Hand-over note after the visit to the marine survey company

They measure underwater noise around harbour works. They build and repair their own field equipment, and now need an acoustic monitoring buoy: a moored surface buoy that listens, records and reports by radio. They plan 20 a year.

What they told me:

- It is a 0.6 m class buoy. Its rigid parts must pass a 700 mm rail gate and lie in a 2.4 m truck bed.
- At most 60 kg without mooring. Two people handle it on deck.
- It must carry 60 kg of mooring and hung instruments. A puncture mustn't sink it, and it should ride upright before it is moored.
- The mooring ends in a 5/8 inch shackle with a 19 mm pin. Snatches reach 2.4 kN in line with the buoy.
- 240 hours at 5 W average, on a 12 V system. No lithium cells, because the gear travels by air. They also want to run it from an outside supply.
- Two people should change the batteries on deck within an hour, with hand tools.
- Electronics sealed to IP68, agreed as 2 m for 24 hours. Salt water all year.
- One hydrophone now, up to 30 mm across and 190 mm long, at least 0.7 m under the surface. A second connection must be ready. The recorder must take three channels up to 100 kHz for the whole run.
- Their water sonde has a 60 mm head on a 48 mm body, 380 mm long. They want a second clamp of that size for later.
- A 2.4 GHz link to their boats, its own position, and reception of ships' AIS reports.
- A light with a range of 1 nautical mile, at least 0.5 m above the water with the full mooring load.

Processes and suppliers are open.

The designer's answer:

**What the sea asks**

The recorder needs 5 W × 240 h = 1.2 kWh. The specified mass is 45 kg, but my sum of the groups comes to about 51 kg, so I size with 51. A 2.4 kN snatch can then jerk the buoy down at 2400 / 51 = 47 m/s², and everything inside must stay put.

**Where weight and buoyancy go**

1. **One long housing runs through a ring-shaped float.** The alternative is a wide hull with the batteries inside it. The cells weigh 13.4 kg. At the float's mid-height they would sit 415 mm higher and raise the centre of gravity by 13.4 / 51 × 415 = 109 mm, out of an estimated metacentric height of 170 mm. In the tube their middle lies about 350 mm under the waterline.

2. **The float is 610 mm across and 406 mm high.** I estimate a draught of 140 mm, which leaves about 0.265 m × 0.28 m² × 1025 kg/m³ = 76 kg of reserve, or 75 kg with the second sonde's well flooded. A 500 mm float of that height would displace 39 litres less and miss the 60 kg.

3. **It is closed-cell foam, not a moulded shell.** A shell needs a mould, and one hole floods it. Solid foam of 150 kg/m³ would add 6.6 kg and bring the buoy to 58 of its 60 kg. So 23 blind chambers, 44 litres in all, are bored from above and shut one by one by a heat-welded 12 mm deck. The largest costs 2.4 kg of buoyancy if holed.

**Keeping the mooring off the seals**

4. **The pull goes from bridle to tube to float, past the end caps.** Hanging the bridle on the lower cap would save a collar, but put every snatch through eight screws in plastic. Instead, split collars sit in 2.5 mm deep grooves of the tube. A groove's flank carries 2400 N on about 870 mm², or 2.8 MPa.

5. **The bridle is 316 stainless.** A 44 mm shank has a 22 mm eye for the 19 mm shackle pin. Four 10 mm legs join it to an 8 mm ring, held by four M12 bolts. The ring works hardest. If only two legs take the snatch, 1200 N midway between bolts 136 mm apart gives 1200 × 136 / 4 / 293 mm³ = 139 MPa, against a yield near 205 MPa. A 6 mm ring has only 165 mm³ and would reach 247 MPa.

6. **Four M12 rods hold the float between two more collars.** These collars bear on the tube's flanks, so tightening the rods loads the tube and doesn't crush the foam. The rods also carry the top frame. A nut sunk in the upper collar keeps each rod when the frame is off.

**A dry tube that opens on deck**

7. **The housing is PVC, 165 mm outside and 1006 mm long.** A 3 mm aluminium tube would weigh about the same, but the collar grooves would nearly cut through it, and it would need corrosion protection along its length. The bore is 142 mm, with 140.5 mm seal seats. The wall is thinnest inside the float, where it is turned down to 5 mm. Even there the snatch gives at most 2400 / 2309 mm² = 1.0 MPa.

8. **Each cap has two piston O-rings.** A 3.5 mm cord in a 2.75 mm gap is squeezed by 21 percent. The lower cap is 6061, because the guard's screws need strong threads. The upper cap is PVC. It comes off for every battery change, so closed nuts run on bonded steel studs and the tube's threads don't wear. Two tapped holes in the cap take jack screws that push it off its seals.

**Ten days from alkaline cells**

9. **The pack is 96 D cells in twelve welded sticks.** They are rated at 12 × 12 V × 17 Ah = 2.4 kWh. I count on only about 1.3 kWh after voltage drop and cold, which is to be tested. Loose cells on springs would be easier to buy, but a snatch could open a contact. Each stick has a welded lead, a plug and its own diode.

10. **The sticks are pushed the way a snatch throws them.** A cushion under each pushes up with about 38 N, over three times the stick's weight, and so holds it against the head tray. The snatch adds 1.12 kg × 47 = 53 N in the same direction.

11. **An 8 mm square conduit on the tube's wall carries outside power up from the lower cap.** It also keys the pack from just inside the tube's mouth, so nobody has to find a hole out of sight.

12. **The electronics hang from the upper cap on a Z-shaped sheet.** Power, processor and acquisition boards and two bought radio modules come out with it. The supply leads have enough slack to be unplugged with the chassis outside the tube. A latching cut-off acts at 7 V, and a shorting plug on the cap is the main switch.

**Above and below the water**

13. **A steel frame carries a plastic mast.** Two loop handles serve the crew. Two slim struts stand where a handle would block a sensor. Four HDPE posts lift the lantern without screening the antennas, and put its LEDs about 0.85 m above the water.

14. **The hydrophone rides in a wire cage strapped to a bridle leg**, its middle about 0.9 m down. Its cable runs from the upper cap through a duct in the float to a Y splice with a capped spare. The sonde hangs in a well through the float. The second clamp stands over another one. A blind well 312 mm deep would be 68 mm too short for the same body, and could hold 0.8 litre of rain.

**Making twenty a year**

- Bridle legs, rings, handles, struts and guard: laser-cut flat, so every weld on them joins an edge to a face. The bridle and top frame are TIG-welded, then passivated.
- Tube: sawn pipe, bored through from both ends, then turned. Caps: turned and milled.
- Collars: milled as identical halves, so each kind needs one program. Each float collar therefore has a rope clevis that stays empty.
- Float: routed and bored in a jig.
- Battery trays: sintered PA12, since their pins and posts would be slow to mill.
- Bought: cells, connectors, hydrophone, sonde, radios, antennas, lantern, anodes, seals and fasteners.

**Assembly and service**

1. Cement the conduit, bond the studs, then fit the lower cap and guard.
2. Clamp the lower collar, slide on the float, hang in the sonde, clamp the upper collar and drop in the rods.
3. Clamp the bridle collar and bolt on the bridle.
4. Lower in the pack, mate the supply plugs, lower the electronics and tighten the cap nuts to 1 N m.
5. Set the mast on the rods, then bring the cable plugs in between the uprights.
6. Fit the splice and strap on the cage with its hydrophone.

For a battery change, the plugs, four rod nuts and the mast come off first. That is the price of a mast straight above the housing.

**Check against the brief**

- Gate and truck: met, 610 of 700 mm wide and 2120 of 2400 mm long.
- Mass: met, 45 kg specified and about 51 of 60 kg by sum. Weigh the first one, and try the lift with two people.
- 60 kg of mooring: met, about 75 kg. With every chamber flooded only about 30 kg is left, so each chamber's weld must be leak-tested.
- Puncture: met for one chamber, with about 73 kg left. A flooded housing takes in at most 11 litres and leaves about 64 kg, to be confirmed by weighing.
- Upright unmoored: to be tested.
- 2.4 kN snatch: missed for the battery pack, which lifts briefly, and to be tested for the rest. The tube holds by these sums, at 2.8 MPa at most against about 45 for PVC, and so does the ring, even if only two legs take the pull. Ring, welds and collars must be proof-loaded, and the leg welds' fatigue worked out.
- 240 h at 5 W: to be tested.
- 12 V and outside supply: met. Eight 1.5 V cells in line give 12 V, and a 5 A connector in the lower cap feeds the same rail, which draws 1.2 A at most.
- No lithium: met for the pack. The lantern's own battery and the clock's backup cell must still be checked.
- Battery change within an hour: to be tested.
- IP68 at 2 m: to be tested.
- Salt water all year: not shown. The lower cap, guard and cage have zinc anodes; the bridle has none and needs one. The zinc's yearly loss has to be worked out.
- Hydrophone depth and second connection: met, about 0.9 m and a capped branch. The hoops are 89 mm wide inside and the cage is open above, so the largest hydrophone fits.
- Three channels: to be tested. At 256,000 samples a second and 3 bytes each they make 2.3 MB/s, or 1.99 TB in 240 h. Two 1 TB cards leave almost no margin, so larger ones are needed; their slots aren't in the model yet. The splice has only two branches, so a third hydrophone needs another one.
- Sonde: met. Both clamps take the same head, and both wells run 406 mm through the float for the 380 mm body. The second well costs about 1 kg of buoyancy at most.
- Radio link, position and AIS: provided for by bought units. Range to be tested.
- Light: met, about 0.64 m above the water with 60 kg hung on, from a lantern rated for 1 nautical mile.

Weak spots: a full snatch asks about 13.4 kg × (47 − 10) = 0.5 kN to hold the cells down, while the sponge above the pack is preloaded to about 0.2 kN, so the pack will lift briefly. A stiffer sponge must outdo the snatch for the whole pack; whether the chassis bears that, and the cap still closes by hand, has to be worked out. Overtightened cap screws can crack the tube's end wall, so a torque driver set to 1 N m must go with each buoy.

The model that follows still has the soft sponge, which must be changed before release.

design.py (build123d, millimetres) builds the pieces and their assembly, and ends with product, the parts list, where each made piece names the folder of its shop programs. Its other words: bodies: what moves as one, the first standing still; joins: how the copies of a body hold; joints: a tree, each at 0 in the pose drawn; holds_by: the pair that keeps a setting, or hand, or load; rocks: how it rocks; cables: drawn only; order: each copy with the way it comes from, and how far; show: about six seconds of the product at work; stands: false if it is held, hung or bolted down; comes_out: pulls right out; along: threaded on before the wire is fixed; yearly: how many are made in a year; spec: the ratings, loads, sizes and flows of such a product; balances: it walks, flies, swims or balances. Part 1 of 3:

FILE: design.py
"""Acoustic monitoring buoy, 0.6 m. Heights run along the main axis from the tip of the mooring eye."""
import math

from build123d import *


# Bridle
SHANK_D, SHANK_L = 44, 203
TONGUE_T, TONGUE_L, TONGUE_FILLET = 20, 56, 4
EYE_D, EYE_Z, EYE_CHAMFER = 22, 27, 1.5  # takes the 19 mm pin of a 5/8 inch shackle
LEG_T, LEG_IN, LEG_OUT, LEG_BEND, LEG_EDGE = 10, 84.5, 107.5, 25, 0.3
FIN_TIP_Z, FIN_LAND, FIN_KNEE_Z = 95, 3.5, 195
RING_OD, RING_ID, RING_T, BRIDLE_RING_T, RING_Z = 222, 167, 6, 8, 532  # the bridle's ring is thicker than the top frame's two
BOLT_R, M12_CLEAR, M6_CLEAR = 96.5, 13.5, 6.6

# Housing
TUBE_OD, TUBE_Z, TUBE_L, HOUSING_TURN = 165, 488, 1006, -11.5
# The tube is bored right through to 142 +0.3/0, so that the pack's play doesn't hang on the pipe's wall; the seal seats are its narrowest places.
TUBE_ID, SEAL_D, SEAL_L, LEAD_L, LEAD_ANGLE = 142, 140.5, 43, 3, 20
SEAT_D, SEAT_PLAY = 160, 0.3  # grooves that carry the collars
WAIST_D, WAIST_LAND, WAIST_RAMP = 152, 10, 18  # turned down inside the float, to save weight high up
# Two bays are bored out between the lower collars. The lands at their ends and between them guide the pack and carry the conduit.
BAY_D, BAY_RAMP, BAY_LAND = 154, 14, 16
CAP_T, CAP_EDGE, CAP_BOLTS, CAP_BOLT_R = 12, 0.5, 8, 76.5
# The end wall is two M6 diameters thick. The lower cap is bolted to it once; the upper one, which comes off for each pack, has closed nuts on bonded studs,
# so that no plastic thread is worked in service. Both take 1 N m. The holes end short of the first O-ring, so that no crack from one can pass a seal.
CAP_BOLT_L, CAP_STUD_L, CAP_STUD_IN, CAP_HOLE = 30, 37, 16.5, (18, 20)  # the hole's tapped and drilled depth
CAP_NUT_H, CAP_NUT_THREAD, WAVE_WASHER = 9, 7.2, 0.5  # DIN 917 and DIN 137, M6
SPIGOT_PLAY, SPIGOT_L, SPIGOT_LEAD, HOLLOW_D = 0.25, 39, 1, 124
UPPER_HOLLOW, LOWER_HOLLOW, RELIEF_D, RELIEF_L, RELIEF_R, RELIEF_TURN = 31, 29, 76, 15, 22, 320
SEAL_BORE, CORD, GROOVE_D, GROOVE_W, GROOVES = 134, 3.5, 135, 4.4, (25, 33)
DOWEL_D, DOWEL_L, DOWEL_IN, DOWEL_DEEP, DOWEL_PLAY, DOWEL_TURN = 4, 16, 10, 7, 0.2, 22.5
JACK_TURN = 112.5  # two M6 x 50 screws in tapped holes push the upper cap off its seals
PORT_D, PORT_PITCH, PORT_R, PORT_FACE = 11.11, 1.27, 42, 24  # 7/16-20 UNF bulkhead thread
POWER_PORT = 177
PORTS = {"sonde": (PORT_R, 5), "LAN": (PORT_R, 58), "AIS": (PORT_R, 310), "GPS": (0, 0), "valve": (PORT_R, 133)}  # tapped; radius and turn
# A right-angle connector isn't turned in: it drops into a plain hole, a peg points it outward, and a nut inside draws it onto its seal.
ELBOWS = {"hydrophone": 195, "switch": 252}
ELBOW_HOLE, PEG_D, PEG_OUT, PEG_IN, PEG_ROOM = 11.5, 4, 16, 5, 5
PLATE_SCREW_R, PLATE_SCREW_TURNS = 58, (95, 130)
HANGER_HOLE, ANODE_HOLE, PLATE_SCREW_HOLE = (13.5, 16.5), (11, 13), (9, 11)  # tapped and drilled depth of the caps' blind holes
ANODE_SEAT, ANODE_PLAY = 1, 1  # bare metal under the disc anode
FILM_D, FILM_T = 130, 0.5
ANODE_D, ANODE_T, ANODE_R, ANODE_BOLT_R, ANODE_TURN = 51, 14, 41, 53, 101
GUARD_OD, GUARD_ID, GUARD_T, GUARD_R, GUARD_TURN = 165, 130, 10, 75.5, -22.5
GUARD_SINK_D, GUARD_SINK_L, GUARD_ANODE_TURN = 11, 6, 114
STANDOFF_D, STANDOFF_L, STANDOFF_EDGE = 13, 65, 0.5

# Float and collars
FLOAT_D, FLOAT_H, FLOAT_Z, FLOAT_BORE = 610, 406, 1008, 168
FLOAT_FLAT_D, FLOAT_CHAMFER_H, FLOAT_KNEE, FLOAT_EDGE = 480, 54, 25, 8
ROD_HOLE, ROD_L, ROD_PROUD = 16, 600, 29
STOP_POCKET_W, STOP_POCKET_L, STOP_POCKET_H = 18.5, 28.5, 15  # a nut sunk in the upper collar keeps each rod when the mast is off
WELL_D, WELL_R, WELL_TURN = 57, 187, 45
DECK_T = 12
# The float's closed-cell foam has 150 kg/m3, twice as much as solid ionomer floats have, so it is lightened by bored chambers that the deck seals
CHAMBER_ROWS = ((92, 345, 152, 27, 4), (80, 330, 245, 15, 8))  # diameter, depth, radius, angle kept from the wells, count a side; 20 of wall and 11 of web
DUCT_D, DUCT_R, DUCT_TURN = 46, 229, 283
COLLAR_OD, COLLAR_T, COLLAR_EDGE, COLLAR_GAP, COLLAR_FILLET = 222, 32, 0.8, 2, 7
CLAMP_X, CLAMP_SEAT, CLAMP_POCKET = 98, 21, 22
LUG_W, LUG_GAP, LUG_R, LUG_HOLE_R, LUG_HOLE = 19, 25, 149, 132, 10.5
ROLLER_D = 13  # the sleeve between the lugs
CUFF_OD, CUFF_ID, CUFF_NECK = 114, 60, 40  # sensor clamps for 2 inch pipe size
CUFF_EAR, CUFF_SCREW_X, CUFF_POCKET = 63, 51, 16

# Top frame and mast
HANDLE_T, HANDLE_H, HANDLE_IN, HANDLE_BAR, STRUT_FOOT = 8, 189, 85, 15, 10
HANDLE_TIP, HANDLE_SHOULDER, HANDLE_ROUND, HANDLE_EDGE = (207, 152), 165, (24, 60, 8), 1.2
POST_D, POST_L, POST_EDGE, SPRING_WASHER = 25, 300, 1, 2.5
POST_HEAD_HOLE, POST_FOOT_HOLE = (32, 39), (27, 30)  # tapped and drilled depth
PLATE_T, PLATE_TIP, PLATE_WAIST = 8, 14, 68
LANTERN_FLANGE, LANTERN_FLANGE_T, LANTERN_D, LANTERN_SCREW_R, M5_CLEAR = 134, 6, 96, 61, 5.5
LANTERN_BASE_H, LANTERN_H, SPIKE_H, LANTERN_EDGE = 15, 73, 165, 2
LED_BOARD_Z, LED_BOARD_D, LED_BOARD_T, LEDS, LED_R, LED_D, SOLAR_Z, SOLAR_T = 39, 86, 1.6, 6, 30, 7, 66, 4
MOUNT_D, MOUNT_T, MOUNT_ARM, MOUNT_SWING, MOUNT_LIFT, MOUNT_HORN = 88, 32, 49, 22, 23, 2
MOUNT_SCREWS, POST_FLAT, POST_FLAT_L = (38, 49), 1.5, 24
MOUNT_HOLE = (17.5, 20)  # tapped and drilled depth
ANTENNA_D, ANTENNA_L = 64, 212
ANTENNA_THREAD, ANTENNA_PITCH = 25.4, 1.814  # 1-14 UNS marine antenna mount
LOOP_R, LOOP_RISE = 27, 25  # each antenna lead makes one full turn of slack above its plug

# Hydrophone and cage
WIRE_D, WIRE_EDGE, HOOP_R, HOOP_Z, HOOP_PITCH, HOOPS = 4.5, 0.5, 47, 171, 67, 3
CAGE_LEG, CAGE_TURN, CAGE_LEAN, STEM_OUT, STEM_L = 315, 20, 3, 101, 40
HYDROPHONE_D, HYDROPHONE_Z, HYDROPHONE_L = 22, 155, 185
HYDROPHONE_SEAMS, SEAM_R = ((11, 13), (11, 72), (14.5, 128)), 0.5  # radius and height of its mould seams
LASHING_TURN, TIE_W, TIE_T = -7, 4.8, 1.3
STRAPS, STRAP_W, STRAP_T, STRAP_TAIL = (270, 322), 20, 1.3, 24
CAGE_ANODE_TURN, LEG_TIE_Z = -34, 390
SPLICE_D, SPLICE_L, SPLICE_NECK, SPLICE_NECK_L, SPLICE_Z, SPLICE_SWING = 34, 95, 12, 36, 772, 68
SPLICE_NOSE, SPLICE_NOSE_L = 24, 10
CABLE_D, INLINE_NECK, INLINE_TAIL, MARKER_D, MARKER_L, MARKER_AT = 6.5, 42, 52, 9, 14, 0.8
TAIL_ROOTS, TAIL_BOWS = ((6, 3), (-3, -6)), ((122, 262, 650), (114, 249, 640))

# Battery pack: twelve sticks, each of eight IEC LR20 cells (59.5 to 61.5 long, 34.2 across at most) that are welded in line, made up to 494 +/- 0.5 with
# fibre end discs, and sleeved. Both poles are welded to a lead that plugs into the diode board, so no contact depends on pressure.
# A cushion under each stick holds it up against the head tray, which is the way that a mooring snatch throws it. Three screws free the pack's head.
CELL_D, CELL_L, CELL_WAIST, CELL_NECK, LAYERS, END_DISC, NUB_D, NUB_H = 34, 61, 0.6, 1.5, 8, 3, 7, 1.5
PACK_D, INNER_R, OUTER_R, PACK_ROD_R, PACK_ROD_D, PACK_ROD_EDGE, PACK_ROD_HOLE = 139, 19.8, 52.2, 27, 10, 0.3, (15, 18)
TRAY_FLOOR, TRAY_H, TRAY_HOLE, TRAY_BOSS, TRAY_EDGE = 2.5, 24, 10.5, 13.6, 0.8
RIM_PIN_R, RIM_PIN_D, WEB_PINS = 65.5, 14, ((39.7, 0, 5), (37, 40, 8.2), (37, 80, 8.2))
CUSHION_D, CUSHION_T, CUSHION_SQUEEZE = 33, 12, 4
BOARD_LIFT, HEAD_ROOM, POST_PLAY, LEDGE, TRAY_SCREW_PILOT, TRAY_SCREW_DEEP = 2, 16.5, 1, 2.5, 2.3, 10
STICK_SOCKET_R, STICK_SOCKET_TURN, STICK_CORE_D, STICK_BEND = 40, 27, 1.3, 5  # inner sticks plug in further out, outer ones further round
BASE_T, PAD_T, PAD_ID, PAD_GAP = 3, 8, 120, 16
DIODE_BOARD_T, DIODE_BOARD_D, DIVIDER_T, LID_T = 2, 138, 6, 3
LIFT_D, LIFT_HOLE, LIFT_R, LIFT_TURN = 4, 6, 46, 150
SPONGE_D, SPONGE_T, SPONGE_NOTCH = 84, 25, 13
# The pack's lead rises through a notch in the lid, is tied down on it, and goes on through a notch in the divider.
LEAD_R, LEAD_NOTCH_D, LID_NOTCH_TURN, LEAD_TIE_R, LEAD_TIE_TURN, DIVIDER_NOTCH_TURN = 63, 20, 140, 59, 100, 80
CORE_D, CORE_BEND, SMALL_TIE_W, SMALL_TIE_T, TIE_HOLE, TIE_INSET, LEAD_TIE_SPAN = 1.8, 8, 2.5, 1, 4, 1.4, 8
# A square conduit on the tube's wall carries the external power lead, and keys pack and chassis from the tube's mouth down.
CONDUIT_W, CONDUIT_WALL, KEY_PLAY, KEY_ROUND = 8, 1, 0.7, 2

# Chassis and boards
CHASSIS_W, CHASSIS_L, CHASSIS_T, CHASSIS_BEND, CHASSIS_FLANGE, CHASSIS_TURN = 116, 330, 3, 4, 30, 152.5
HANGER_X, HANGER_Y, FOOT_X = 48, 18, 36
BOARD_W, BOARD_T, BOARD_EDGE, BOARD_HOLE, PILLAR_D, PILLAR_L = 100, 1.6, 5, 3.2, 4.2, 10
BOARDS = {"power": (70, 54, -1), "processor": (100, 152, 1), "acquisition": (90, 272, 1)}  # length, height on the web, side
RADIO_W, RADIO_L, RADIO_T, RADIO_SCREW, RADIOS, M3_CLEAR = 76, 56, 20, 28, (152, 272), 3.4
JACKS, SERVICE_X, SERVICE_Y, SERVICE_L, SERVICE_W, SERVICE_BASE, PLUG_TIE_SPAN = (-28, -12), (6, 24), 4, 30, 10, 1, 39
GROMMET_D, GROMMETS, DESICCANT_Z = 14, ((-22, 94), (0, 215)), 46
SOCKET_PITCH, SOCKET_W, SOCKET_H = 2.5, 5.8, 10  # JST XH
# On the diode and power boards, sockets that differ in use differ in their number of pins, so that no lead fits another's.
# A two-core lead takes the middle pins of its plug, or the first two of three.
SOCKETS = {  # pins, place and, if it isn't square, turn on each board; those of the diode board follow from the sticks' places
    "power": {"J1": (4, 0, -28), "J2": (6, 28, -28), "J3": (3, SOCKET_PITCH / 2 - 30, 28), "J4": (5, 0, 28), "J5": (2, 20, 28), "J6": (2, 33, 28)},
    "processor": {"J1": (5, SOCKET_PITCH / 2, -43), "J2": (10, 0, 43), "J3": (4, -26, -43), "J4": (4, -28, 43), "J5": (4, 28, 43)},
    "acquisition": {"J1": (6, 0, 37), "J2": (10, 0, -38)},
}

# Fasteners: across flats, head height, nut height, lock nut height, washer bore, outside and thickness
METRIC = {5: (8, 3.5, 4.7, 6.2, 5.3, 10, 1), 6: (10, 4, 5.2, 7, 6.4, 12, 1.6), 10: (16, 6.4, 8.4, 11.4, 10.5, 20, 2), 12: (18, 7.5, 10.8, 14.4, 13, 24, 2.5)}
WASHER = {d: row[6] for d, row in METRIC.items()}

# Heights that follow from the sizes
TUBE_TOP, FLOAT_TOP, HULL_H = TUBE_Z + TUBE_L, FLOAT_Z + FLOAT_H, FLOAT_H - DECK_T
BRIDLE_COLLAR_Z, LOWER_COLLAR_Z = RING_Z + BRIDLE_RING_T, FLOAT_Z - COLLAR_T
GUARD_Z = TUBE_Z - CAP_T - STANDOFF_L - GUARD_T
FRAME_Z = FLOAT_TOP + COLLAR_T
MAST_RING_Z = FRAME_Z + RING_T + HANDLE_H
POST_Z = MAST_RING_Z + RING_T
LANTERN_Z = POST_Z + POST_L + PLATE_T
ROD_TOP = FRAME_Z + RING_T + ROD_PROUD
CHASSIS_Z = TUBE_TOP - SPIGOT_L + UPPER_HOLLOW - STANDOFF_L - CHASSIS_L
DIVIDER_Z = CHASSIS_Z - DIVIDER_T
BASE_Z = TUBE_Z + SPIGOT_L + PAD_T
CUSHION_Z, STICK_L = BASE_Z + BASE_T + TRAY_FLOOR, LAYERS * CELL_L + 2 * END_DISC
CELL_Z = CUSHION_Z + CUSHION_T - CUSHION_SQUEEZE
HEAD_TRAY_Z, HEAD_POST_L = CELL_Z + STICK_L + TRAY_FLOOR, BOARD_LIFT + DIODE_BOARD_T + HEAD_ROOM
DIODE_BOARD_Z, LID_Z = HEAD_TRAY_Z + BOARD_LIFT, HEAD_TRAY_Z + HEAD_POST_L
PACK_ROD_L = LID_Z - BASE_Z - BASE_T
CONDUIT_Z, CONDUIT_L = TUBE_Z + SEAL_L + LEAD_L, TUBE_L - 2 * (SEAL_L + LEAD_L)
CONDUIT_R = math.sqrt((TUBE_ID / 2) ** 2 - (CONDUIT_W / 2) ** 2) - CONDUIT_W / 2
SEATS = (BRIDLE_COLLAR_Z - TUBE_Z, LOWER_COLLAR_Z - TUBE_Z - SEAT_PLAY, FLOAT_TOP - TUBE_Z)  # each collar lies against the flank that carries its load
WAIST = (FLOAT_Z - TUBE_Z + WAIST_LAND, FLOAT_TOP - TUBE_Z - WAIST_LAND)
BAY_PITCH = (LOWER_COLLAR_Z - BRIDLE_COLLAR_Z - COLLAR_T) / 2
BAYS = [(z + BAY_LAND / 2, z + BAY_PITCH - BAY_LAND / 2) for z in (SEATS[0] + COLLAR_T, SEATS[0] + COLLAR_T + BAY_PITCH)]
BOW_R = HOOP_R + WIRE_D
BOW_LEG = (HOOPS - 1) * HOOP_PITCH + WIRE_D
STRAPS_MID = sum(STRAPS) / 2

UP = (Align.CENTER, Align.CENTER, Align.MIN)
DOWN = (Align.CENTER, Align.CENTER, Align.MAX)
FLIP = Rot(180, 0, 0)


def polar(r, turn):
    return r * math.cos(math.radians(turn)), r * math.sin(math.radians(turn))


def circle_of(r, count, start=0):
    return [polar(r, start + 360 * k / count) for k in range(count)]


INNER_TURNS, OUTER_TURNS = range(0, 360, 120), range(20, 360, 40)
CELLS = [polar(INNER_R, turn) for turn in INNER_TURNS] + [polar(OUTER_R, turn) for turn in OUTER_TURNS]
PACK_RODS, RIM_PINS, LIFT_HOLES = circle_of(PACK_ROD_R, 3, 60), circle_of(RIM_PIN_R, 9), circle_of(LIFT_R, 2, LIFT_TURN)
TRAY_SCREWS = circle_of(WEB_PINS[1][0], 3, WEB_PINS[1][1])
STICK_SOCKETS = ([(2, *polar(STICK_SOCKET_R, turn), turn + 90) for turn in INNER_TURNS]
                 + [(2, *polar(OUTER_R, turn + STICK_SOCKET_TURN), turn + STICK_SOCKET_TURN) for turn in OUTER_TURNS])
SOCKETS["diode"] = {f"J{k}": row for k, row in enumerate([(3, *polar(LEAD_R, LID_NOTCH_TURN), LID_NOTCH_TURN), *STICK_SOCKETS], 1)}


def corners(sketch, *points):
    """The sketch's corners that lie nearest to the points."""
    return [sketch.vertices().sort_by_distance((*p, 0))[0] for p in points]


def rims(part, radius):
    """The part's round edges of that radius."""
    return part.edges().filter_by(GeomType.CIRCLE).filter_by(lambda e: abs(e.radius - radius) < 1e-3)


def end_edges(part):
    """All edges of the lowest and the highest face."""
    faces = part.faces().sort_by(Axis.Z)
    return faces[0].edges() + faces[-1].edges()


def half_section(*points):
    """A section to revolve about Z, from (radius, height) corners."""
    with BuildSketch(Plane.XZ) as section:
        with BuildLine():
            Polyline(*points, close=True)
        make_face()
    return section.sketch


def drilled(d, depth, thread=None, thread_depth=0):
    """The room of a blind hole that runs down from z = 0 and ends in the drill's point."""
    mouth = [(thread / 2, 0), (thread / 2, -thread_depth), (d / 2, -thread_depth)] if thread else [(d / 2, 0)]
    with BuildPart(mode=Mode.PRIVATE) as room:
        revolve(half_section((0, 0), *mouth, (d / 2, -depth), (0, -depth - 0.3 * d)), Axis.Z)
    return room.part


# ---------------------------------------------------------------- bridle


def make_shank():
    with BuildPart() as shank:
        Cylinder(SHANK_D / 2, SHANK_L, align=UP)
        with BuildSketch(Plane.YZ) as flats:
            with Locations((TONGUE_T / 2, 0)):
                Rectangle(SHANK_D, TONGUE_L, align=(Align.MIN, Align.MIN))
            fillet(corners(flats, (TONGUE_T / 2, TONGUE_L)), TONGUE_FILLET)
            mirror(about=Plane.YZ)
        extrude(amount=SHANK_D, both=True, mode=Mode.SUBTRACT)
        with BuildSketch(Plane.XZ):
            Rectangle(2 * EYE_Z, EYE_Z, align=(Align.CENTER, Align.MIN))
            with Locations((0, EYE_Z)):
                Circle(EYE_Z, mode=Mode.SUBTRACT)
                Circle(EYE_D / 2)
        extrude(amount=SHANK_D, both=True, mode=Mode.SUBTRACT)
        chamfer(rims(shank, EYE_D / 2), EYE_CHAMFER)
    return shank.part


def make_leg():
    """Lies flat: x runs out from the main axis, y along it."""
    root, knee, crook = SHANK_D / 2, (LEG_OUT, FIN_KNEE_Z), (LEG_IN, SHANK_L)
    with BuildPart() as leg:
        with BuildSketch() as outline:
            Polygon((root, FIN_TIP_Z), (root + FIN_LAND, FIN_TIP_Z), knee, (LEG_OUT, RING_Z), (LEG_IN, RING_Z), crook, (root, SHANK_L), align=None)
            fillet(corners(outline, knee, crook), LEG_BEND)
        extrude(amount=LEG_T)
    return leg.part


def flat_ring(thickness):
    with BuildPart() as ring:
        with BuildSketch():
            Circle(RING_OD / 2)
            Circle(RING_ID / 2, mode=Mode.SUBTRACT)
            with PolarLocations(BOLT_R, 4):
                Circle(M12_CLEAR / 2, mode=Mode.SUBTRACT)
        extrude(amount=thickness)
    return ring.part


def make_bridle_ring():
    """Thick enough for a snatch that only two legs take."""
    return flat_ring(BRIDLE_RING_T)


def make_ring():
    return flat_ring(RING_T)


# ---------------------------------------------------------------- collars


def collar_outline(clevis=False, cuffs=False):
    """Half a split collar, on the +y side of its split."""
    rim = COLLAR_OD / 2
    with BuildSketch() as outline:
        Circle(rim)
        if clevis:
            sides = (LUG_GAP / 2, LUG_GAP / 2 + LUG_W)
            with GridLocations(LUG_GAP + LUG_W, 0, 2, 1):
                Rectangle(LUG_W, LUG_R, align=(Align.CENTER, Align.MIN))
            fillet(corners(outline, *[(way * x, y) for way in (-1, 1) for x in sides for y in (rim, LUG_R)]), COLLAR_FILLET)
        if cuffs:
            with GridLocations(2 * WELL_R, 0, 2, 1):
                Circle(CUFF_OD / 2)
            Rectangle(2 * (WELL_R + CUFF_EAR), CUFF_NECK)
            crooks = (rim, WELL_R - CUFF_OD / 2, WELL_R + CUFF_OD / 2 - 4)
            fillet(corners(outline, *[(way * x, CUFF_NECK / 2) for way in (-1, 1) for x in crooks]), COLLAR_FILLET)
            with GridLocations(2 * WELL_R, 0, 2, 1):
                Circle(CUFF_ID / 2, mode=Mode.SUBTRACT)
        Circle(SEAT_D / 2, mode=Mode.SUBTRACT)
        with PolarLocations(BOLT_R, 4, 45):
            Circle(M12_CLEAR / 2, mode=Mode.SUBTRACT)
        split(bisect_by=Plane.ZX.offset(COLLAR_GAP / 2))
    return outline.sketch


def clamp_screws(cuffs=False):
    """Place, seat height and notch of each bolt across the split: a head on -x, a nut on +x."""
    screws = [(CLAMP_X, CLAMP_SEAT, CLAMP_POCKET)] + cuffs * [(WELL_R + CUFF_SCREW_X, CUFF_NECK / 2, CUFF_POCKET)]
    return [(side * x, seat, pocket) for x, seat, pocket in screws for side in (-1, 1)]


def collar_half(clevis=False, cuffs=False):
    with BuildPart() as half:
        extrude(collar_outline(clevis, cuffs), COLLAR_T, dir=(0, 0, 1))
        chamfer(end_edges(half), COLLAR_EDGE)
        for x, seat, pocket in clamp_screws(cuffs):
            with BuildSketch(Plane.XZ.offset(-seat)):
                with Locations((x + math.copysign(pocket / 2, x), COLLAR_T / 2)):
                    SlotCenterToCenter(pocket, pocket)
            extrude(amount=-COLLAR_OD / 2, mode=Mode.SUBTRACT)
            with Locations(Location((x, seat, COLLAR_T / 2), (-90, 0, 0))):
                Cylinder(M6_CLEAR / 2, seat, align=DOWN, mode=Mode.SUBTRACT)
        if clevis:
            with Locations(Location((0, LUG_HOLE_R, COLLAR_T / 2), (0, 90, 0))):
                Cylinder(LUG_HOLE / 2, LUG_GAP + 2 * LUG_W, mode=Mode.SUBTRACT)
    return half.part


def make_bridle_collar():
    return collar_half()


def make_lower_collar():
    return collar_half(clevis=True)


def stop_pockets():
    """Each holds a nut by two flats."""
    with BuildSketch() as pockets:
        with PolarLocations(BOLT_R, 2, 45, 180):
            SlotOverall(STOP_POCKET_L, STOP_POCKET_W, rotation=90)
    return pockets.sketch


def make_upper_collar():
    half, pockets = collar_half(clevis=True, cuffs=True), stop_pockets()
    with BuildPart() as collar:
        add(half)
        with BuildSketch(Plane.XY.offset(COLLAR_T)):
            add(pockets)
        extrude(amount=-STOP_POCKET_H, mode=Mode.SUBTRACT)
    return collar.part


# ---------------------------------------------------------------- float and housing


def float_section():
    knee, flat = (FLOAT_D / 2, FLOAT_CHAMFER_H), (FLOAT_FLAT_D / 2, 0)
    with BuildSketch() as section:
        Polygon((FLOAT_BORE / 2, 0), flat, knee, (FLOAT_D / 2, HULL_H), (FLOAT_BORE / 2, HULL_H), align=None)
        fillet(corners(section, knee), FLOAT_KNEE)
        fillet(corners(section, flat), FLOAT_EDGE)
    return section.sketch


FLOAT_HOLES = [(xy, ROD_HOLE) for xy in circle_of(BOLT_R, 4)] + [(xy, WELL_D) for xy in circle_of(WELL_R, 2, WELL_TURN)] + [(polar(DUCT_R, DUCT_TURN), DUCT_D)]
CHAMBERS = [(polar(r, WELL_TURN + side + clear + (180 - 2 * clear) * k / (count - 1)), d, depth)
            for d, depth, r, clear, count in CHAMBER_ROWS for side in (0, 180) for k in range(count)]
# The cable duct takes the place of one chamber
BLIND_HOLES = [hole for hole in CHAMBERS if math.dist(hole[0], polar(DUCT_R, DUCT_TURN)) > DUCT_D]


def make_float():
    """Each chamber is shut by itself. With all of them flooded, the foam and the housing still carry the buoy."""
    rooms = [(xy, drilled(d, depth)) for xy, d, depth in BLIND_HOLES]
    with BuildPart() as hull:
        revolve(Plane.XZ * float_section(), Axis.Z)
        for xy, d in FLOAT_HOLES:
            with Locations(xy):
                Hole(d / 2)
        for xy, room in rooms:
            with Locations((*xy, HULL_H)):
                add(room, mode=Mode.SUBTRACT)
    return hull.part


def make_float_deck():
    """The end sheet that is heat-welded onto the wound foam, over its whole face and so round every chamber."""
    with BuildPart() as deck:
        Cylinder(FLOAT_D / 2, DECK_T, align=UP)
        fillet(deck.edges().sort_by(Axis.Z)[-1], FLOAT_EDGE)
        for xy, d in [*FLOAT_HOLES, ((0, 0), FLOAT_BORE)]:
            with Locations(xy):
                Hole(d / 2)
    return deck.part


def make_tube():
    mouth = SEAL_D / 2 + LEAD_L * math.tan(math.radians(LEAD_ANGLE))
    with BuildPart() as tube:
        Cylinder(TUBE_OD / 2, TUBE_L, align=UP)
        chamfer(rims(tube, TUBE_OD / 2), CAP_EDGE)
        end_bore = [(0, 0), (mouth, 0), (SEAL_D / 2, LEAD_L), (SEAL_D / 2, SEAL_L), (TUBE_ID / 2, SEAL_L + LEAD_L)]
        revolve(half_section(*end_bore, *[(r, TUBE_L - z) for r, z in end_bore[::-1]]), Axis.Z, mode=Mode.SUBTRACT)
        for z in SEATS:
            top = z + COLLAR_T + SEAT_PLAY
            revolve(half_section((SEAT_D / 2, z), (TUBE_OD, z), (TUBE_OD, top), (SEAT_D / 2, top)), Axis.Z, mode=Mode.SUBTRACT)
        low, high = WAIST
        revolve(half_section((TUBE_OD / 2, low), (TUBE_OD / 2, high), (WAIST_D / 2, high - WAIST_RAMP), (WAIST_D / 2, low + WAIST_RAMP)), Axis.Z, mode=Mode.SUBTRACT)
        for low, high in BAYS:
            revolve(half_section((TUBE_ID / 2, low), (BAY_D / 2, low + BAY_RAMP), (BAY_D / 2, high - BAY_RAMP), (TUBE_ID / 2, high)), Axis.Z, mode=Mode.SUBTRACT)
        for end, way in ((0, 1), (TUBE_L, -1)):
            inward = (90 + 90 * way, 0, 0)
            bolt_hole, dowel_hole = drilled(5, CAP_HOLE[1], 6, CAP_HOLE[0]), drilled(DOWEL_D, DOWEL_IN)
            with Locations(*[Location((*xy, end), inward) for xy in circle_of(CAP_BOLT_R, CAP_BOLTS)]):
                add(bolt_hole, mode=Mode.SUBTRACT)
            with Locations(Location((*polar(CAP_BOLT_R, DOWEL_TURN), end), inward)):
                add(dowel_hole, mode=Mode.SUBTRACT)
    return tube.part


def make_conduit():
    with BuildPart() as conduit:
        with BuildSketch():
            Rectangle(CONDUIT_W, CONDUIT_W)
            Rectangle(CONDUIT_W - 2 * CONDUIT_WALL, CONDUIT_W - 2 * CONDUIT_WALL, mode=Mode.SUBTRACT)
        extrude(amount=CONDUIT_L)
    return conduit.part


def cap(out, hollow, ports, tapped, elbows=(), pegs=(), screws=(), anode=(), hangers=(), relief=()):
    """An end cap that seats on z = 0; its outer face looks up (out = 1) or down (out = -1)."""
    spigot, floor = (SEAL_D - SPIGOT_PLAY) / 2, SPIGOT_L - hollow
    from_outside, from_inside = (90 - 90 * out, 0, 0), (90 + 90 * out, 0, 0)
    section = [(0, CAP_T), (TUBE_OD / 2, CAP_T), (TUBE_OD / 2, 0), (spigot, 0), (spigot, -SPIGOT_L), (HOLLOW_D / 2, -SPIGOT_L), (HOLLOW_D / 2, -floor), (0, -floor)]
    anode_hole, hanger_hole = (drilled(5, drill, 6, tap) for tap, drill in (ANODE_HOLE, HANGER_HOLE))
    dowel_hole, screw_hole = drilled(DOWEL_D + DOWEL_PLAY, DOWEL_DEEP), drilled(2.5, PLATE_SCREW_HOLE[1], 3, PLATE_SCREW_HOLE[0])
    with BuildPart() as part:
        revolve(half_section(*[(r, out * z) for r, z in section]), Axis.Z)
        chamfer(rims(part, TUBE_OD / 2), CAP_EDGE)
        chamfer(rims(part, spigot).sort_by(lambda e: abs(e.center().Z))[-1], SPIGOT_LEAD)
        for z in GROOVES:
            with BuildSketch(Plane.XZ):
                with Locations((GROOVE_D / 2, -out * z)):
                    Rectangle(2 * CORD, GROOVE_W, align=(Align.MIN, Align.CENTER))
            revolve(axis=Axis.Z, mode=Mode.SUBTRACT)
        with PolarLocations(CAP_BOLT_R, CAP_BOLTS):
            Hole(M6_CLEAR / 2)
        for places, d in ((ports, PORT_D), (elbows, ELBOW_HOLE), (tapped, 6)):
            for xy in places:
                with Locations(xy):
                    Hole(d / 2)
        for places, hole in ((pegs, dowel_hole), (screws, screw_hole)):
            for xy in places:
                with Locations(Location((*xy, out * CAP_T), from_outside)):
                    add(hole, mode=Mode.SUBTRACT)
        for centre, bolt in anode:
            with Locations(Location((*centre, out * CAP_T), from_outside)):
                Cylinder((ANODE_D + ANODE_PLAY) / 2, ANODE_SEAT, align=DOWN, mode=Mode.SUBTRACT)
            with Locations(Location((*bolt, out * (CAP_T - ANODE_SEAT)), from_outside)):
                add(anode_hole, mode=Mode.SUBTRACT)
        for xy in hangers:
            with Locations(Location((*xy, -out * floor), from_inside)):
                add(hanger_hole, mode=Mode.SUBTRACT)
        for xy in relief:
            with Locations(Location((*xy, -out * floor), from_inside)):
                Cylinder(RELIEF_D / 2, RELIEF_L, align=DOWN, mode=Mode.SUBTRACT)
        with Locations(Location(polar(CAP_BOLT_R, DOWEL_TURN), from_inside)):
            add(dowel_hole, mode=Mode.SUBTRACT)
    return part.part


GUARD_HOLES = circle_of(GUARD_R, 4, GUARD_TURN)
HANGERS = circle_of(HANGER_X, 2, CHASSIS_TURN)
LOWER_CAP = dict(out=-1, hollow=LOWER_HOLLOW, ports=[polar(PORT_R, POWER_PORT)], tapped=GUARD_HOLES,
                 anode=[(polar(ANODE_R, ANODE_TURN), polar(ANODE_BOLT_R, ANODE_TURN))], relief=[polar(RELIEF_R, RELIEF_TURN)])
UPPER_CAP = dict(out=1, hollow=UPPER_HOLLOW, ports=[polar(*place) for place in PORTS.values()], tapped=circle_of(CAP_BOLT_R, 2, JACK_TURN),
                 elbows=[polar(PORT_R, turn) for turn in ELBOWS.values()], pegs=[polar(PORT_R + PEG_OUT, turn) for turn in ELBOWS.values()],
                 screws=[polar(PLATE_SCREW_R, turn) for turn in PLATE_SCREW_TURNS], hangers=HANGERS)


def make_lower_cap():
    """Aluminium, always under water. The disc anode lies on a bare seat; 6.5 of metal is left behind its bolt."""
    return cap(**LOWER_CAP)


def make_upper_cap():
    return cap(**UPPER_CAP)


def port_plate(*openings):
    """The self-adhesive film that names the ports; each opening is given by its places and its size."""
    with BuildPart() as film:
        with BuildSketch():
            Circle(FILM_D / 2)
            for places, d in openings:
                with Locations(*places):
                    Circle(d / 2, mode=Mode.SUBTRACT)
        extrude(amount=FILM_T)
    return film.part


def make_lower_port_plate():
    return port_plate((LOWER_CAP["ports"], PORT_FACE), ([polar(ANODE_R, ANODE_TURN)], ANODE_D + ANODE_PLAY))


def make_upper_port_plate():
    return port_plate((UPPER_CAP["ports"] + UPPER_CAP["elbows"], PORT_FACE), (UPPER_CAP["pegs"], PEG_ROOM), (UPPER_CAP["screws"], M3_CLEAR))


def make_guard_ring():
    with BuildPart() as ring:
        with BuildSketch():
            Circle(GUARD_OD / 2)
            Circle(GUARD_ID / 2, mode=Mode.SUBTRACT)
        extrude(amount=GUARD_T)
        with Locations(*[Location(xy, (180, 0, 0)) for xy in GUARD_HOLES]):
            CounterBoreHole(M6_CLEAR / 2, GUARD_SINK_D / 2, GUARD_SINK_L)
        with Locations(polar(GUARD_R, GUARD_ANODE_TURN)):
            Hole(M6_CLEAR / 2)
    return ring.part


def make_standoff():
    with BuildPart() as standoff:
        Cylinder(STANDOFF_D / 2, STANDOFF_L, align=UP)
        chamfer(end_edges(standoff), STANDOFF_EDGE)
        Hole(M6_CLEAR / 2)
    return standoff.part


# ---------------------------------------------------------------- top frame and mast


def make_handle():
    """Lies flat: x runs out from the main axis, y along it."""
    shoulder = (HANDLE_SHOULDER, HANDLE_H)
    with BuildPart() as handle:
        with BuildSketch() as outline:
            Polygon((HANDLE_IN, 0), (RING_OD / 2, 0), HANDLE_TIP, shoulder, (HANDLE_IN, HANDLE_H), align=None)
            fillet(corners(outline, HANDLE_TIP), HANDLE_ROUND[0])
            fillet(corners(outline, shoulder), HANDLE_ROUND[1])
        extrude(amount=HANDLE_T)
        with BuildSketch() as grip:
            offset(outline.sketch, -HANDLE_BAR, kind=Kind.INTERSECTION, mode=Mode.ADD)
            split(bisect_by=Plane.ZX.offset(2 * HANDLE_BAR))
            fillet(corners(grip, (HANDLE_IN, 0), (RING_OD / 2 + HANDLE_BAR, 0), (HANDLE_IN, HANDLE_H)), HANDLE_ROUND[2] / 2)
        extrude(amount=HANDLE_T, mode=Mode.SUBTRACT)
        chamfer(end_edges(handle), HANDLE_EDGE)
    return handle.part


def make_strut():
    """Stands where a handle would be in the way of a sensor."""
    with BuildPart() as strut:
        with BuildSketch():
            with Locations((HANDLE_IN, HANDLE_H / 2)):
                Rectangle(RING_OD / 2 - HANDLE_IN, HANDLE_H, align=(Align.MIN, Align.CENTER))
            with Locations((HANDLE_IN + HANDLE_BAR, HANDLE_H / 2)):
                RectangleRounded(RING_OD / 2, HANDLE_H - 2 * STRUT_FOOT, HANDLE_BAR, align=(Align.MIN, Align.CENTER), mode=Mode.SUBTRACT)
        extrude(amount=HANDLE_T)
    return strut.part


def make_mast_post():
    head, foot = (drilled(10.2, drill, 12, tap) for tap, drill in (POST_HEAD_HOLE, POST_FOOT_HOLE))
    with BuildPart() as post:
        Cylinder(POST_D / 2, POST_L, align=UP)
        chamfer(end_edges(post), POST_EDGE)
        with Locations((0, 0, POST_L)):
            add(head, mode=Mode.SUBTRACT)
        with Locations(FLIP):
            add(foot, mode=Mode.SUBTRACT)
    return post.part


def make_antenna_post():
    """A mast post with two cross holes for the mount on +x, and a flat for the screws' washers on -x."""
    plain = make_mast_post()
    with BuildPart() as post:
        add(plain)
        with Locations((POST_FLAT - POST_D / 2, 0, sum(MOUNT_SCREWS) / 2)):
            Box(POST_D, POST_D, POST_FLAT_L, align=(Align.MAX, Align.CENTER, Align.CENTER), mode=Mode.SUBTRACT)
        with Locations(*[Location((0, 0, z), (0, 90, 0)) for z in MOUNT_SCREWS]):
            Hole(M5_CLEAR / 2)
    return post.part


def lantern_plate_outline():
    """A four-pointed star: hollow arcs that touch the round tips."""
    side = BOLT_R / math.sqrt(2)
    short = PLATE_WAIST - side
    hollow = (short**2 + side**2 - PLATE_TIP**2) / (2 * (PLATE_TIP - short))
    centre, tip = Vector(*polar(PLATE_WAIST + hollow, 45)), Vector(BOLT_R, 0)
    touch = tip + (centre - tip).normalized() * PLATE_TIP
    with BuildSketch() as outline:
        with BuildLine():
            with BuildLine(mode=Mode.PRIVATE) as quarter:
                ThreePointArc((touch.X, -touch.Y), (BOLT_R + PLATE_TIP, 0), touch)
                ThreePointArc(touch, polar(PLATE_WAIST, 45), (touch.Y, touch.X))
            add([edge.rotate(Axis.Z, 90 * k) for k in range(4) for edge in quarter.edges()])
        make_face()
    return outline.sketch


def make_lantern_plate():
    with BuildPart() as plate:
        extrude(lantern_plate_outline(), PLATE_T, dir=(0, 0, 1))
        with PolarLocations(BOLT_R, 4):
            Hole(M12_CLEAR / 2)
        with PolarLocations(LANTERN_SCREW_R, 4, 45):
            Hole(M5_CLEAR / 2)
    return plate.part


def mount_outline():
    """A disc on +x, with a saddle for the post at the origin."""
    with BuildSketch() as outline:
        with Locations((MOUNT_ARM, 0)):
            Circle(MOUNT_D / 2)
        with Locations(Rot(0, 0, 180)):
            Circle(POST_D / 2, mode=Mode.SUBTRACT)
        fillet(corners(outline, (0, POST_D / 2), (0, -POST_D / 2)), MOUNT_HORN)
    return outline.sketch


def make_antenna_mount():
    hole = drilled(4.2, 1 + MOUNT_HOLE[1], 5, 1 + MOUNT_HOLE[0])
    with BuildPart() as mount:
        extrude(mount_outline(), MOUNT_T, dir=(0, 0, 1))
        chamfer(end_edges(mount), COLLAR_EDGE)
        with Locations((MOUNT_ARM, 0)):
            Hole(ANTENNA_THREAD / 2)
        with Locations(*[Location((POST_D / 2 - 1, 0, z - MOUNT_LIFT), (0, -90, 0)) for z in MOUNT_SCREWS]):
            add(hole, mode=Mode.SUBTRACT)
    return mount.part


# ---------------------------------------------------------------- cage


def make_cage_hoop():
    with BuildPart() as hoop:
        Torus(HOOP_R, WIRE_D / 2)
    return hoop.part


def bow(first_leg, second_leg):
    """A U of wire in the XZ plane; the first leg stands on +x."""
    with BuildPart() as part:
        with BuildLine(Plane.XZ):
            Line((BOW_R, first_leg), (BOW_R, 0))
            ThreePointArc((BOW_R, 0), (0, -BOW_R), (-BOW_R, 0))
            Line((-BOW_R, 0), (-BOW_R, second_leg))
        with BuildSketch(Plane.XY.offset(first_leg)):
            with Locations((BOW_R, 0)):
                Circle(WIRE_D / 2)
        sweep()
        chamfer(part.faces().filter_by(GeomType.PLANE).edges(), WIRE_EDGE)
    return part.part


def make_cage_bow():
    return bow(BOW_LEG + WIRE_D, BOW_LEG + WIRE_D)


def make_cage_stem():
    return bow(BOW_LEG + STEM_L, BOW_LEG)


# ---------------------------------------------------------------- battery pack and chassis


def pack_disc(d, *holes):
    """A disc with its keyway on +x for the conduit; each kind of hole is given by its places and its size."""
    with BuildSketch() as disc:
        Circle(d / 2)
        with Locations((CONDUIT_R + CONDUIT_W / 2, 0)):
            RectangleRounded(2 * (CONDUIT_W + KEY_PLAY), CONDUIT_W + 2 * KEY_PLAY, KEY_ROUND, mode=Mode.SUBTRACT)
        for places, size in holes:
            with Locations(*places):
                Circle(size / 2, mode=Mode.SUBTRACT)
    return disc.sketch


def tray():
    """A floor beyond the ends of the sticks, with pins between them."""
    outline = pack_disc(PACK_D)
    with BuildPart() as part:
        extrude(outline, TRAY_FLOOR)
        with BuildSketch():
            with Locations(*RIM_PINS):
                Circle(RIM_PIN_D / 2)
            for r, turn, d in WEB_PINS:
                with PolarLocations(r, 3, turn):
                    Circle(d / 2)
            with Locations(*PACK_RODS):
                Circle(TRAY_BOSS / 2)
        extrude(amount=TRAY_H)
        chamfer(part.edges().group_by(Axis.Z)[-1], TRAY_EDGE)
        extrude(outline, TRAY_H, mode=Mode.INTERSECT)
        with Locations(*PACK_RODS):
            Hole(TRAY_HOLE / 2)
    return part.part


def make_cell_tray():
    """Lies on the pack's base, and carries the cushions."""
    return tray()


def make_head_tray():
    """The sticks bear on its floor from below, and its posts on the lid. The diode board lies between the posts, on bosses and ledges."""
    floor, outline = tray(), pack_disc(PACK_D)
    with BuildPart() as part:
        mirror(floor, about=Plane.XY)
        with BuildSketch():
            with Locations(*RIM_PINS):
                Circle(RIM_PIN_D / 2 + LEDGE)
            for r, turn, d in WEB_PINS[1:]:
                with PolarLocations(r, 3, turn):
                    Circle(d / 2)
            add(outline, mode=Mode.INTERSECT)
        extrude(amount=BOARD_LIFT)
        with BuildSketch():
            with Locations(*RIM_PINS):
                Circle(RIM_PIN_D / 2)
            with Locations(*PACK_RODS):
                Circle(TRAY_BOSS / 2)
            add(outline, mode=Mode.INTERSECT)
        extrude(amount=HEAD_POST_L)
        with Locations(*PACK_RODS, *CELLS):
            Hole(TRAY_HOLE / 2)
        with Locations(*[(*xy, BOARD_LIFT) for xy in TRAY_SCREWS]):
            Cylinder(TRAY_SCREW_PILOT / 2, TRAY_SCREW_DEEP, align=DOWN, mode=Mode.SUBTRACT)
    return part.part


def make_cell_cushion():
    """Self-adhesive closed-cell rubber sponge. Squeezed by 4 +/- 0.8, it presses with about 38 N, over three times a stick's weight."""
    with BuildPart() as cushion:
        Cylinder(CUSHION_D / 2, CUSHION_T, align=UP)
    return cushion.part


def make_pack_rod():
    """Sets the pack's height between its two faces, and with it the cushions' squeeze."""
    hole = drilled(4.2, PACK_ROD_HOLE[1], 5, PACK_ROD_HOLE[0])
    with BuildPart() as rod:
        Cylinder(PACK_ROD_D / 2, PACK_ROD_L, align=UP)
        chamfer(end_edges(rod), PACK_ROD_EDGE)
        with Locations(Location((0, 0, PACK_ROD_L)), FLIP):
            add(hole, mode=Mode.SUBTRACT)
    return rod.part


ROD_HOLES = (PACK_RODS, M5_CLEAR)
FEET = [(way * FOOT_X, -2 * HANGER_Y + CHASSIS_T) for way in (-1, 1)]
PLUG_TIE_HOLES = [(sum(SERVICE_X) / 2 + way * PLUG_TIE_SPAN / 2, 0) for way in (-1, 1)]


def lead_notch(turn):
    return [polar(LEAD_R, turn)], LEAD_NOTCH_D


def make_pack_base():
    with BuildPart() as plate:
        extrude(pack_disc(PACK_D, ROD_HOLES), BASE_T)
    return plate.part


def make_diode_board():
    """Clears the head tray's posts, and passes each stick's plug."""
    posts = (RIM_PINS, RIM_PIN_D + POST_PLAY), (PACK_RODS, TRAY_BOSS + POST_PLAY)
    with BuildPart() as board:
        extrude(pack_disc(DIODE_BOARD_D, *posts, (CELLS, TRAY_HOLE), (TRAY_SCREWS, BOARD_HOLE)), DIODE_BOARD_T)
    return board.part


def make_pack_lid():
    """Bears the sticks' thrust, covers the diode board, and takes the lead's tie, the lifting cord and the sponge."""
    tie_holes = [polar(LEAD_TIE_R + way * LEAD_TIE_SPAN / 2, LEAD_TIE_TURN) for way in (-1, 1)]
    with BuildPart() as lid:
        extrude(pack_disc(PACK_D, ROD_HOLES, lead_notch(LID_NOTCH_TURN), (LIFT_HOLES, LIFT_HOLE), (tie_holes, TIE_HOLE)), LID_T)
    return lid.part


def make_sponge():
    """Closed-cell rubber sponge. The divider squeezes it by 8.5 +/- 1.8, which holds the pack down with about 200 N."""
    with BuildPart() as sponge:
        with BuildSketch():
            Circle(SPONGE_D / 2)
            with PolarLocations(PACK_ROD_R + SPONGE_NOTCH, 3, 60):
                SlotCenterToCenter(2 * SPONGE_NOTCH, SPONGE_NOTCH, mode=Mode.SUBTRACT)
        extrude(amount=SPONGE_T)
    return sponge.part


def make_divider():
    """Presses flat on the sponge; the pack's lead slips past it in the rim's notch."""
    with BuildPart() as divider:
        extrude(pack_disc(PACK_D, lead_notch(DIVIDER_NOTCH_TURN), (FEET, M6_CLEAR)), DIVIDER_T)
    return divider.part


def make_pad():
    with BuildPart() as pad:
        with BuildSketch():
            Circle(PACK_D / 2)
            Circle(PAD_ID / 2, mode=Mode.SUBTRACT)
            Rectangle(PACK_D, PAD_GAP, align=(Align.MIN, Align.CENTER), mode=Mode.SUBTRACT)
        extrude(amount=PAD_T)
    return pad.part


def board_holes(name):
    return [(x * (BOARD_W / 2 - BOARD_EDGE), y * (BOARDS[name][0] / 2 - BOARD_EDGE)) for x in (-1, 1) for y in (-1, 1)]


def web_holes():
    """Place across and along the web, and size, of each hole."""
    pillars = [(x, BOARDS[name][1] + y, PILLAR_D) for name in BOARDS for x, y in board_holes(name)]
    radios = [(way * RADIO_SCREW, z, M3_CLEAR) for z in RADIOS for way in (-1, 1)]
    return pillars + radios + [(x, z, GROMMET_D) for x, z in GROMMETS]

def make_chassis():
    """A Z of sheet: the head flange hangs from the upper cap, and the foot holds the pack down through divider and sponge."""
    front, back = CHASSIS_T - HANGER_Y, -HANGER_Y
    head, foot = back + CHASSIS_FLANGE, front - CHASSIS_FLANGE
    inner = [(back, CHASSIS_T), (front, CHASSIS_L - CHASSIS_T)]
    outer = [(front, 0), (back, CHASSIS_L)]
    with BuildPart() as chassis:
        with BuildSketch(Plane.YZ) as section:
            Polygon((foot, 0), outer[0], inner[1], (head, CHASSIS_L - CHASSIS_T), (head, CHASSIS_L), outer[1], inner[0], (foot, CHASSIS_T), align=None)
            fillet(corners(section, *outer), CHASSIS_BEND + CHASSIS_T)
            fillet(corners(section, *inner), CHASSIS_BEND)
        extrude(amount=CHASSIS_W / 2, both=True)
        with BuildSketch(Plane.XZ.offset(HANGER_Y)):
            for x, z, d in web_holes():
                with Locations((x, z)):
                    Circle(d / 2)
        extrude(amount=-CHASSIS_T, mode=Mode.SUBTRACT)
        with Locations(*FEET, (HANGER_X, 0), (-HANGER_X, 0)):
            Hole(M6_CLEAR / 2)
        with Locations(*PLUG_TIE_HOLES):
            Hole(TIE_HOLE / 2)
        with BuildSketch():  # the foot's corners clear the tube
            with Locations((-CHASSIS_W / 2, foot), (CHASSIS_W / 2, foot)):
                RegularPolygon(CHASSIS_FLANGE / 2, 4)
        extrude(amount=CHASSIS_T, mode=Mode.SUBTRACT)
    return chassis.part


def board(name):
    with BuildPart() as part:
        Box(BOARD_W, BOARDS[name][0], BOARD_T, align=UP)
        with Locations(*board_holes(name)):
            Hole(BOARD_HOLE / 2)
    return part.part


def make_power_board():
    return board("power")


def make_processor_board():
    return board("processor")


def make_acquisition_board():
    return board("acquisition")


# ---------------------------------------------------------------- standard parts


def hexagon(flats, height):
    with BuildPart(mode=Mode.PRIVATE) as part:
        with BuildSketch():
            RegularPolygon(flats / 2, 6, major_radius=False)
        extrude(amount=height)
        ease = 0.06 * flats
        revolve(half_section((0, 0), (flats / 2, 0), (0.58 * flats, ease), (0.58 * flats, height - ease), (flats / 2, height), (0, height)), Axis.Z, mode=Mode.INTERSECT)
    return part.part


def make_rod(d, length):
    with BuildPart() as rod:
        Cylinder(d / 2, length, align=DOWN)
        chamfer(end_edges(rod), 0.6)
    return rod.part


def make_hex_bolt(d, length):
    head = hexagon(*METRIC[d][:2])
    with BuildPart() as bolt:
        Cylinder(d / 2, length, align=DOWN)
        chamfer(bolt.edges().sort_by(Axis.Z)[0], 0.6)
        add(head)
    return bolt.part


def make_cap_screw(d, length):
    head, key = {5: (8.5, 4), 6: (10, 5), 12: (18, 10)}[d]
    with BuildPart() as screw:
        Cylinder(d / 2, length, align=DOWN)
        Cylinder(head / 2, d, align=UP)
        chamfer(end_edges(screw), 0.5)
        with BuildSketch(Plane.XY.offset(d)):
            RegularPolygon(key / 2, 6, major_radius=False)
        extrude(amount=-0.55 * d, mode=Mode.SUBTRACT)
    return screw.part


def make_pan_screw(d=3, length=8):
    with BuildPart() as screw:
        Cylinder(d / 2, length, align=DOWN)
        Cylinder(2.8, 2.4, align=UP)
        fillet(screw.edges().sort_by(Axis.Z)[-1], 1.3)
        with Locations(Location((0, 0, 2.4)), Location((0, 0, 2.4), (0, 0, 90))):
            Box(2.8, 0.6, 1.4, align=DOWN, mode=Mode.SUBTRACT)
    return screw.part


def make_lock_nut(d):
    flats, _, height, lock_height = METRIC[d][:4]
    body = hexagon(flats, height)
    with BuildPart() as nut:
        add(body)
        with Locations((0, 0, height)):
            Cone(0.47 * flats, 0.4 * flats, lock_height - height, align=UP)
        Hole(d / 2)
    return nut.part


def make_cap_nut():
    body = hexagon(METRIC[6][0], CAP_NUT_H)
    with BuildPart() as nut:
        add(body)
        Cylinder(6 / 2, CAP_NUT_THREAD, align=UP, mode=Mode.SUBTRACT)
    return nut.part


def make_sleeve(bore, outside, length):
    with BuildPart() as sleeve:
        Cylinder(outside / 2, length, align=UP)
        Hole(bore / 2)
    return sleeve.part


def make_washer(d):
    return make_sleeve(*METRIC[d][4:])


def make_o_ring(bore, cord):
    with BuildPart() as ring:
        Torus((bore + cord) / 2, cord / 2)
    return ring.part


def make_spring_washer():
    with BuildPart() as washer:
        Cylinder(21 / 2, SPRING_WASHER, align=UP)
        Hole(12.2 / 2)
        Box(21, 1, SPRING_WASHER, align=(Align.MIN, Align.CENTER, Align.MIN), mode=Mode.SUBTRACT)
    return washer.part


def make_dowel():
    """A grooved pin, whose three grooves let it grip a drilled hole."""
    with BuildPart() as dowel:
        Cylinder(DOWEL_D / 2, DOWEL_L, align=UP)
        chamfer(end_edges(dowel), 0.4)
        with PolarLocations(DOWEL_D / 2, 3):
            Box(0.6, 0.6, DOWEL_L, rotation=(0, 0, 45), align=UP, mode=Mode.SUBTRACT)
    return dowel.part


# ---------------------------------------------------------------- bought units

STUD_L, BULKHEAD_HEX, BULKHEAD_NOSE, NOSE_L, SLEEVE_D, SLEEVE_L, PLUG_L = 22, 7, 15, 12, 22, 30, 48
PORT_RING, PORT_CORD, PORT_GROOVE = 12.5, 1.8, 1.4
ELBOW_W, ELBOW_H, ELBOW_AXIS, ELBOW_OUT = 19, 24, 14, 20
ELBOW_STUD, ELBOW_NUT, ELBOW_NUT_H, ELBOW_WASHER, ELBOW_WASHER_T = 32, 16, 8, 20, 1.6
VALVE_D, VALVE_H, VALVE_HOOD_D, VALVE_HOOD_T = 22, 22, 42, 4


def grip_flutes(d, z, length):
    """The flutes of a connector's locking sleeve."""
    with BuildPart(mode=Mode.PRIVATE) as flutes:
        with Locations((0, 0, z)):
            with PolarLocations(d / 2, 12):
                Box(2.4, 2.2, length, align=UP)
    return flutes.part


def port_stud(length=STUD_L):
    """The threaded stud of a port fitting, and the groove of its face seal."""
    with BuildPart(mode=Mode.PRIVATE) as stud:
        Cylinder(PORT_D / 2, length, align=DOWN)
    with BuildPart(mode=Mode.PRIVATE) as groove:
        Cylinder(PORT_RING / 2 + 1.3 * PORT_CORD, PORT_GROOVE, align=UP)
        Hole(PORT_RING / 2)
    return stud.part, groove.part


def make_bulkhead():
    (stud, groove), body = port_stud(), hexagon(ELBOW_W, BULKHEAD_HEX)
    with BuildPart() as connector:
        add([stud, body])
        Cylinder(BULKHEAD_NOSE / 2, BULKHEAD_HEX + NOSE_L, align=UP)
        chamfer(connector.edges().sort_by(Axis.Z)[-1], 1)
        add(groove, mode=Mode.SUBTRACT)
    return connector.part


def make_elbow_bulkhead():
    stud, groove = port_stud(ELBOW_STUD)
    with BuildPart() as connector:
        Cylinder(ELBOW_W / 2, ELBOW_H, align=UP)
        with Locations((PEG_OUT, 0, -PEG_IN)):
            Cylinder(PEG_D / 2, PEG_IN + ELBOW_AXIS, align=UP)
        chamfer(connector.edges().sort_by(Axis.Z)[0], 0.5)
        with Locations((-ELBOW_W / 2, 0, ELBOW_H)):
            Box(ELBOW_W / 2 + ELBOW_OUT, ELBOW_W + 1, ELBOW_W + 1, align=(Align.MIN, Align.CENTER, Align.MAX))
        with Locations(Location((ELBOW_OUT, 0, ELBOW_AXIS), (0, 90, 0))):
            Cylinder(BULKHEAD_NOSE / 2, NOSE_L, align=UP)
        chamfer(connector.faces().sort_by(Axis.X)[-1].edges(), 1)
        add(stud)
        add(groove, mode=Mode.SUBTRACT)
    return connector.part


def make_elbow_nut():
    body = hexagon(ELBOW_NUT, ELBOW_NUT_H)
    with BuildPart() as nut:
        add(body)
        Hole(PORT_D / 2)
    return nut.part


def make_relief_valve():
    (stud, groove), body = port_stud(), hexagon(ELBOW_W, BULKHEAD_HEX)
    with BuildPart() as valve:
        add([stud, body])
        with Locations((0, 0, BULKHEAD_HEX)):
            Cylinder(VALVE_HOOD_D / 2, VALVE_HOOD_T, align=UP)
            Cylinder(VALVE_D / 2, VALVE_H - BULKHEAD_HEX, align=UP)
        chamfer(valve.edges().sort_by(Axis.Z)[-1], 1.5)
        add(groove, mode=Mode.SUBTRACT)
    return valve.part


def make_plug(tail=0, droop=0):
    """A rubber plug with its locking sleeve, mouth down; a dummy has a pull tail with a knob."""
    flutes, mouth = grip_flutes(SLEEVE_D, 2, SLEEVE_L - 12), BULKHEAD_NOSE / 2 - 0.1
    with BuildPart() as plug:
        revolve(half_section((mouth, 0), (SLEEVE_D / 2, 0), (SLEEVE_D / 2, SLEEVE_L - 8), (8, SLEEVE_L), (4.5, PLUG_L), (0, PLUG_L), (0, NOSE_L), (mouth, NOSE_L)), Axis.Z)
        add(flutes, mode=Mode.SUBTRACT)
        if tail:
            with BuildLine(Plane.XZ) as path:
                if droop:
                    TangentArc((0, PLUG_L), (droop, PLUG_L + tail), tangent=(0, 1))
                else:
                    Line((0, PLUG_L), (0, PLUG_L + tail))
            with BuildSketch(Plane.XY.offset(PLUG_L)):
                Circle(3.5)
            sweep()
            with BuildSketch(Plane(path.line @ 1, z_dir=path.line % 1).offset(-1)):
                Circle(6.5)
            extrude(amount=10)
            fillet(rims(plug, 6.5), 2.5)
    return plug.part


def inline_pair(capped):
    """A mated pair with its locking sleeves; the spare one has a blanking cap in place of its second half."""
    lower = [(0, -31), (6, -31), (6, -34), (8.5, -34), (9.5, -33), (9.5, -12), (8.5, -11), (9.5, -10)] if capped else [(0, -INLINE_TAIL), (4.5, -INLINE_TAIL), (8, -36), (9.5, -32)]
    flutes = grip_flutes(SLEEVE_D + 2, -3, 16)
    with BuildPart(mode=Mode.PRIVATE) as pair:
        revolve(half_section(*lower, (9.5, -4), (SLEEVE_D / 2 + 1, -4), (SLEEVE_D / 2 + 1, 14), (8, 20), (4.5, INLINE_NECK), (0, INLINE_NECK)), Axis.Z)
        add(flutes, mode=Mode.SUBTRACT)
    return pair.part


def make_y_cable():
    """The moulded splice, and its two tails that end in connectors beside the bridle ring; the mated halves are drawn as one"""
    tails = [(splice.inverse() * place, inline_pair(capped), (x, y, 0), (splice.inverse() * on(BUOY, *bow)).position)
             for place, capped, (x, y), bow in zip((spare_connector, inline_connector), (True, False), TAIL_ROOTS, TAIL_BOWS)]
    with BuildPart() as harness:
        Cylinder(SPLICE_D / 2, SPLICE_L, align=UP)
        fillet(end_edges(harness), 4)
        Cylinder(SPLICE_NOSE / 2, SPLICE_NOSE_L, align=DOWN)
        fillet(harness.edges().sort_by(Axis.Z)[0], 1)
        Cylinder(SPLICE_NECK / 2, SPLICE_L + SPLICE_NECK_L, align=UP)
        for place, pair, root, bow in tails:
            neck = place * Pos(0, 0, INLINE_NECK - 2)
            with BuildLine():
                tail = Spline(Vector(root) + (0, 0, 2), bow, neck.position, tangents=((0, 0, -1), -neck.z_axis.direction))
            with BuildSketch(Plane.XY.offset(2)):
                with Locations(root):
                    Circle(CABLE_D / 2)
            sweep()
            with Locations(place):
                add(pair)
            if root == TAIL_ROOTS[0]:  # the marker sleeve on the spare tail
                with Locations(Plane(tail @ MARKER_AT, z_dir=tail % MARKER_AT)):
                    Cylinder(MARKER_D / 2, MARKER_L)
    return harness.part


def make_hydrophone():
    nose, flutes = HYDROPHONE_D / 2, grip_flutes(HYDROPHONE_D, 146, 24)
    with BuildPart() as hydrophone:
        with BuildSketch(Plane.XZ) as section:
            Polygon((0, 0), (nose, 0), (nose, 88), (12.5, 91), (12.5, 108), (14.5, 112), (14.5, 138), (nose, 142), (nose, 170), (7, 173), (4.5, HYDROPHONE_L), (0, HYDROPHONE_L), align=None)
            fillet(corners(section, (nose, 0)), nose - 1)
            with Locations(*HYDROPHONE_SEAMS):
                Circle(SEAM_R, mode=Mode.SUBTRACT)
        revolve(axis=Axis.Z)
        add(flutes, mode=Mode.SUBTRACT)
    return hydrophone.part
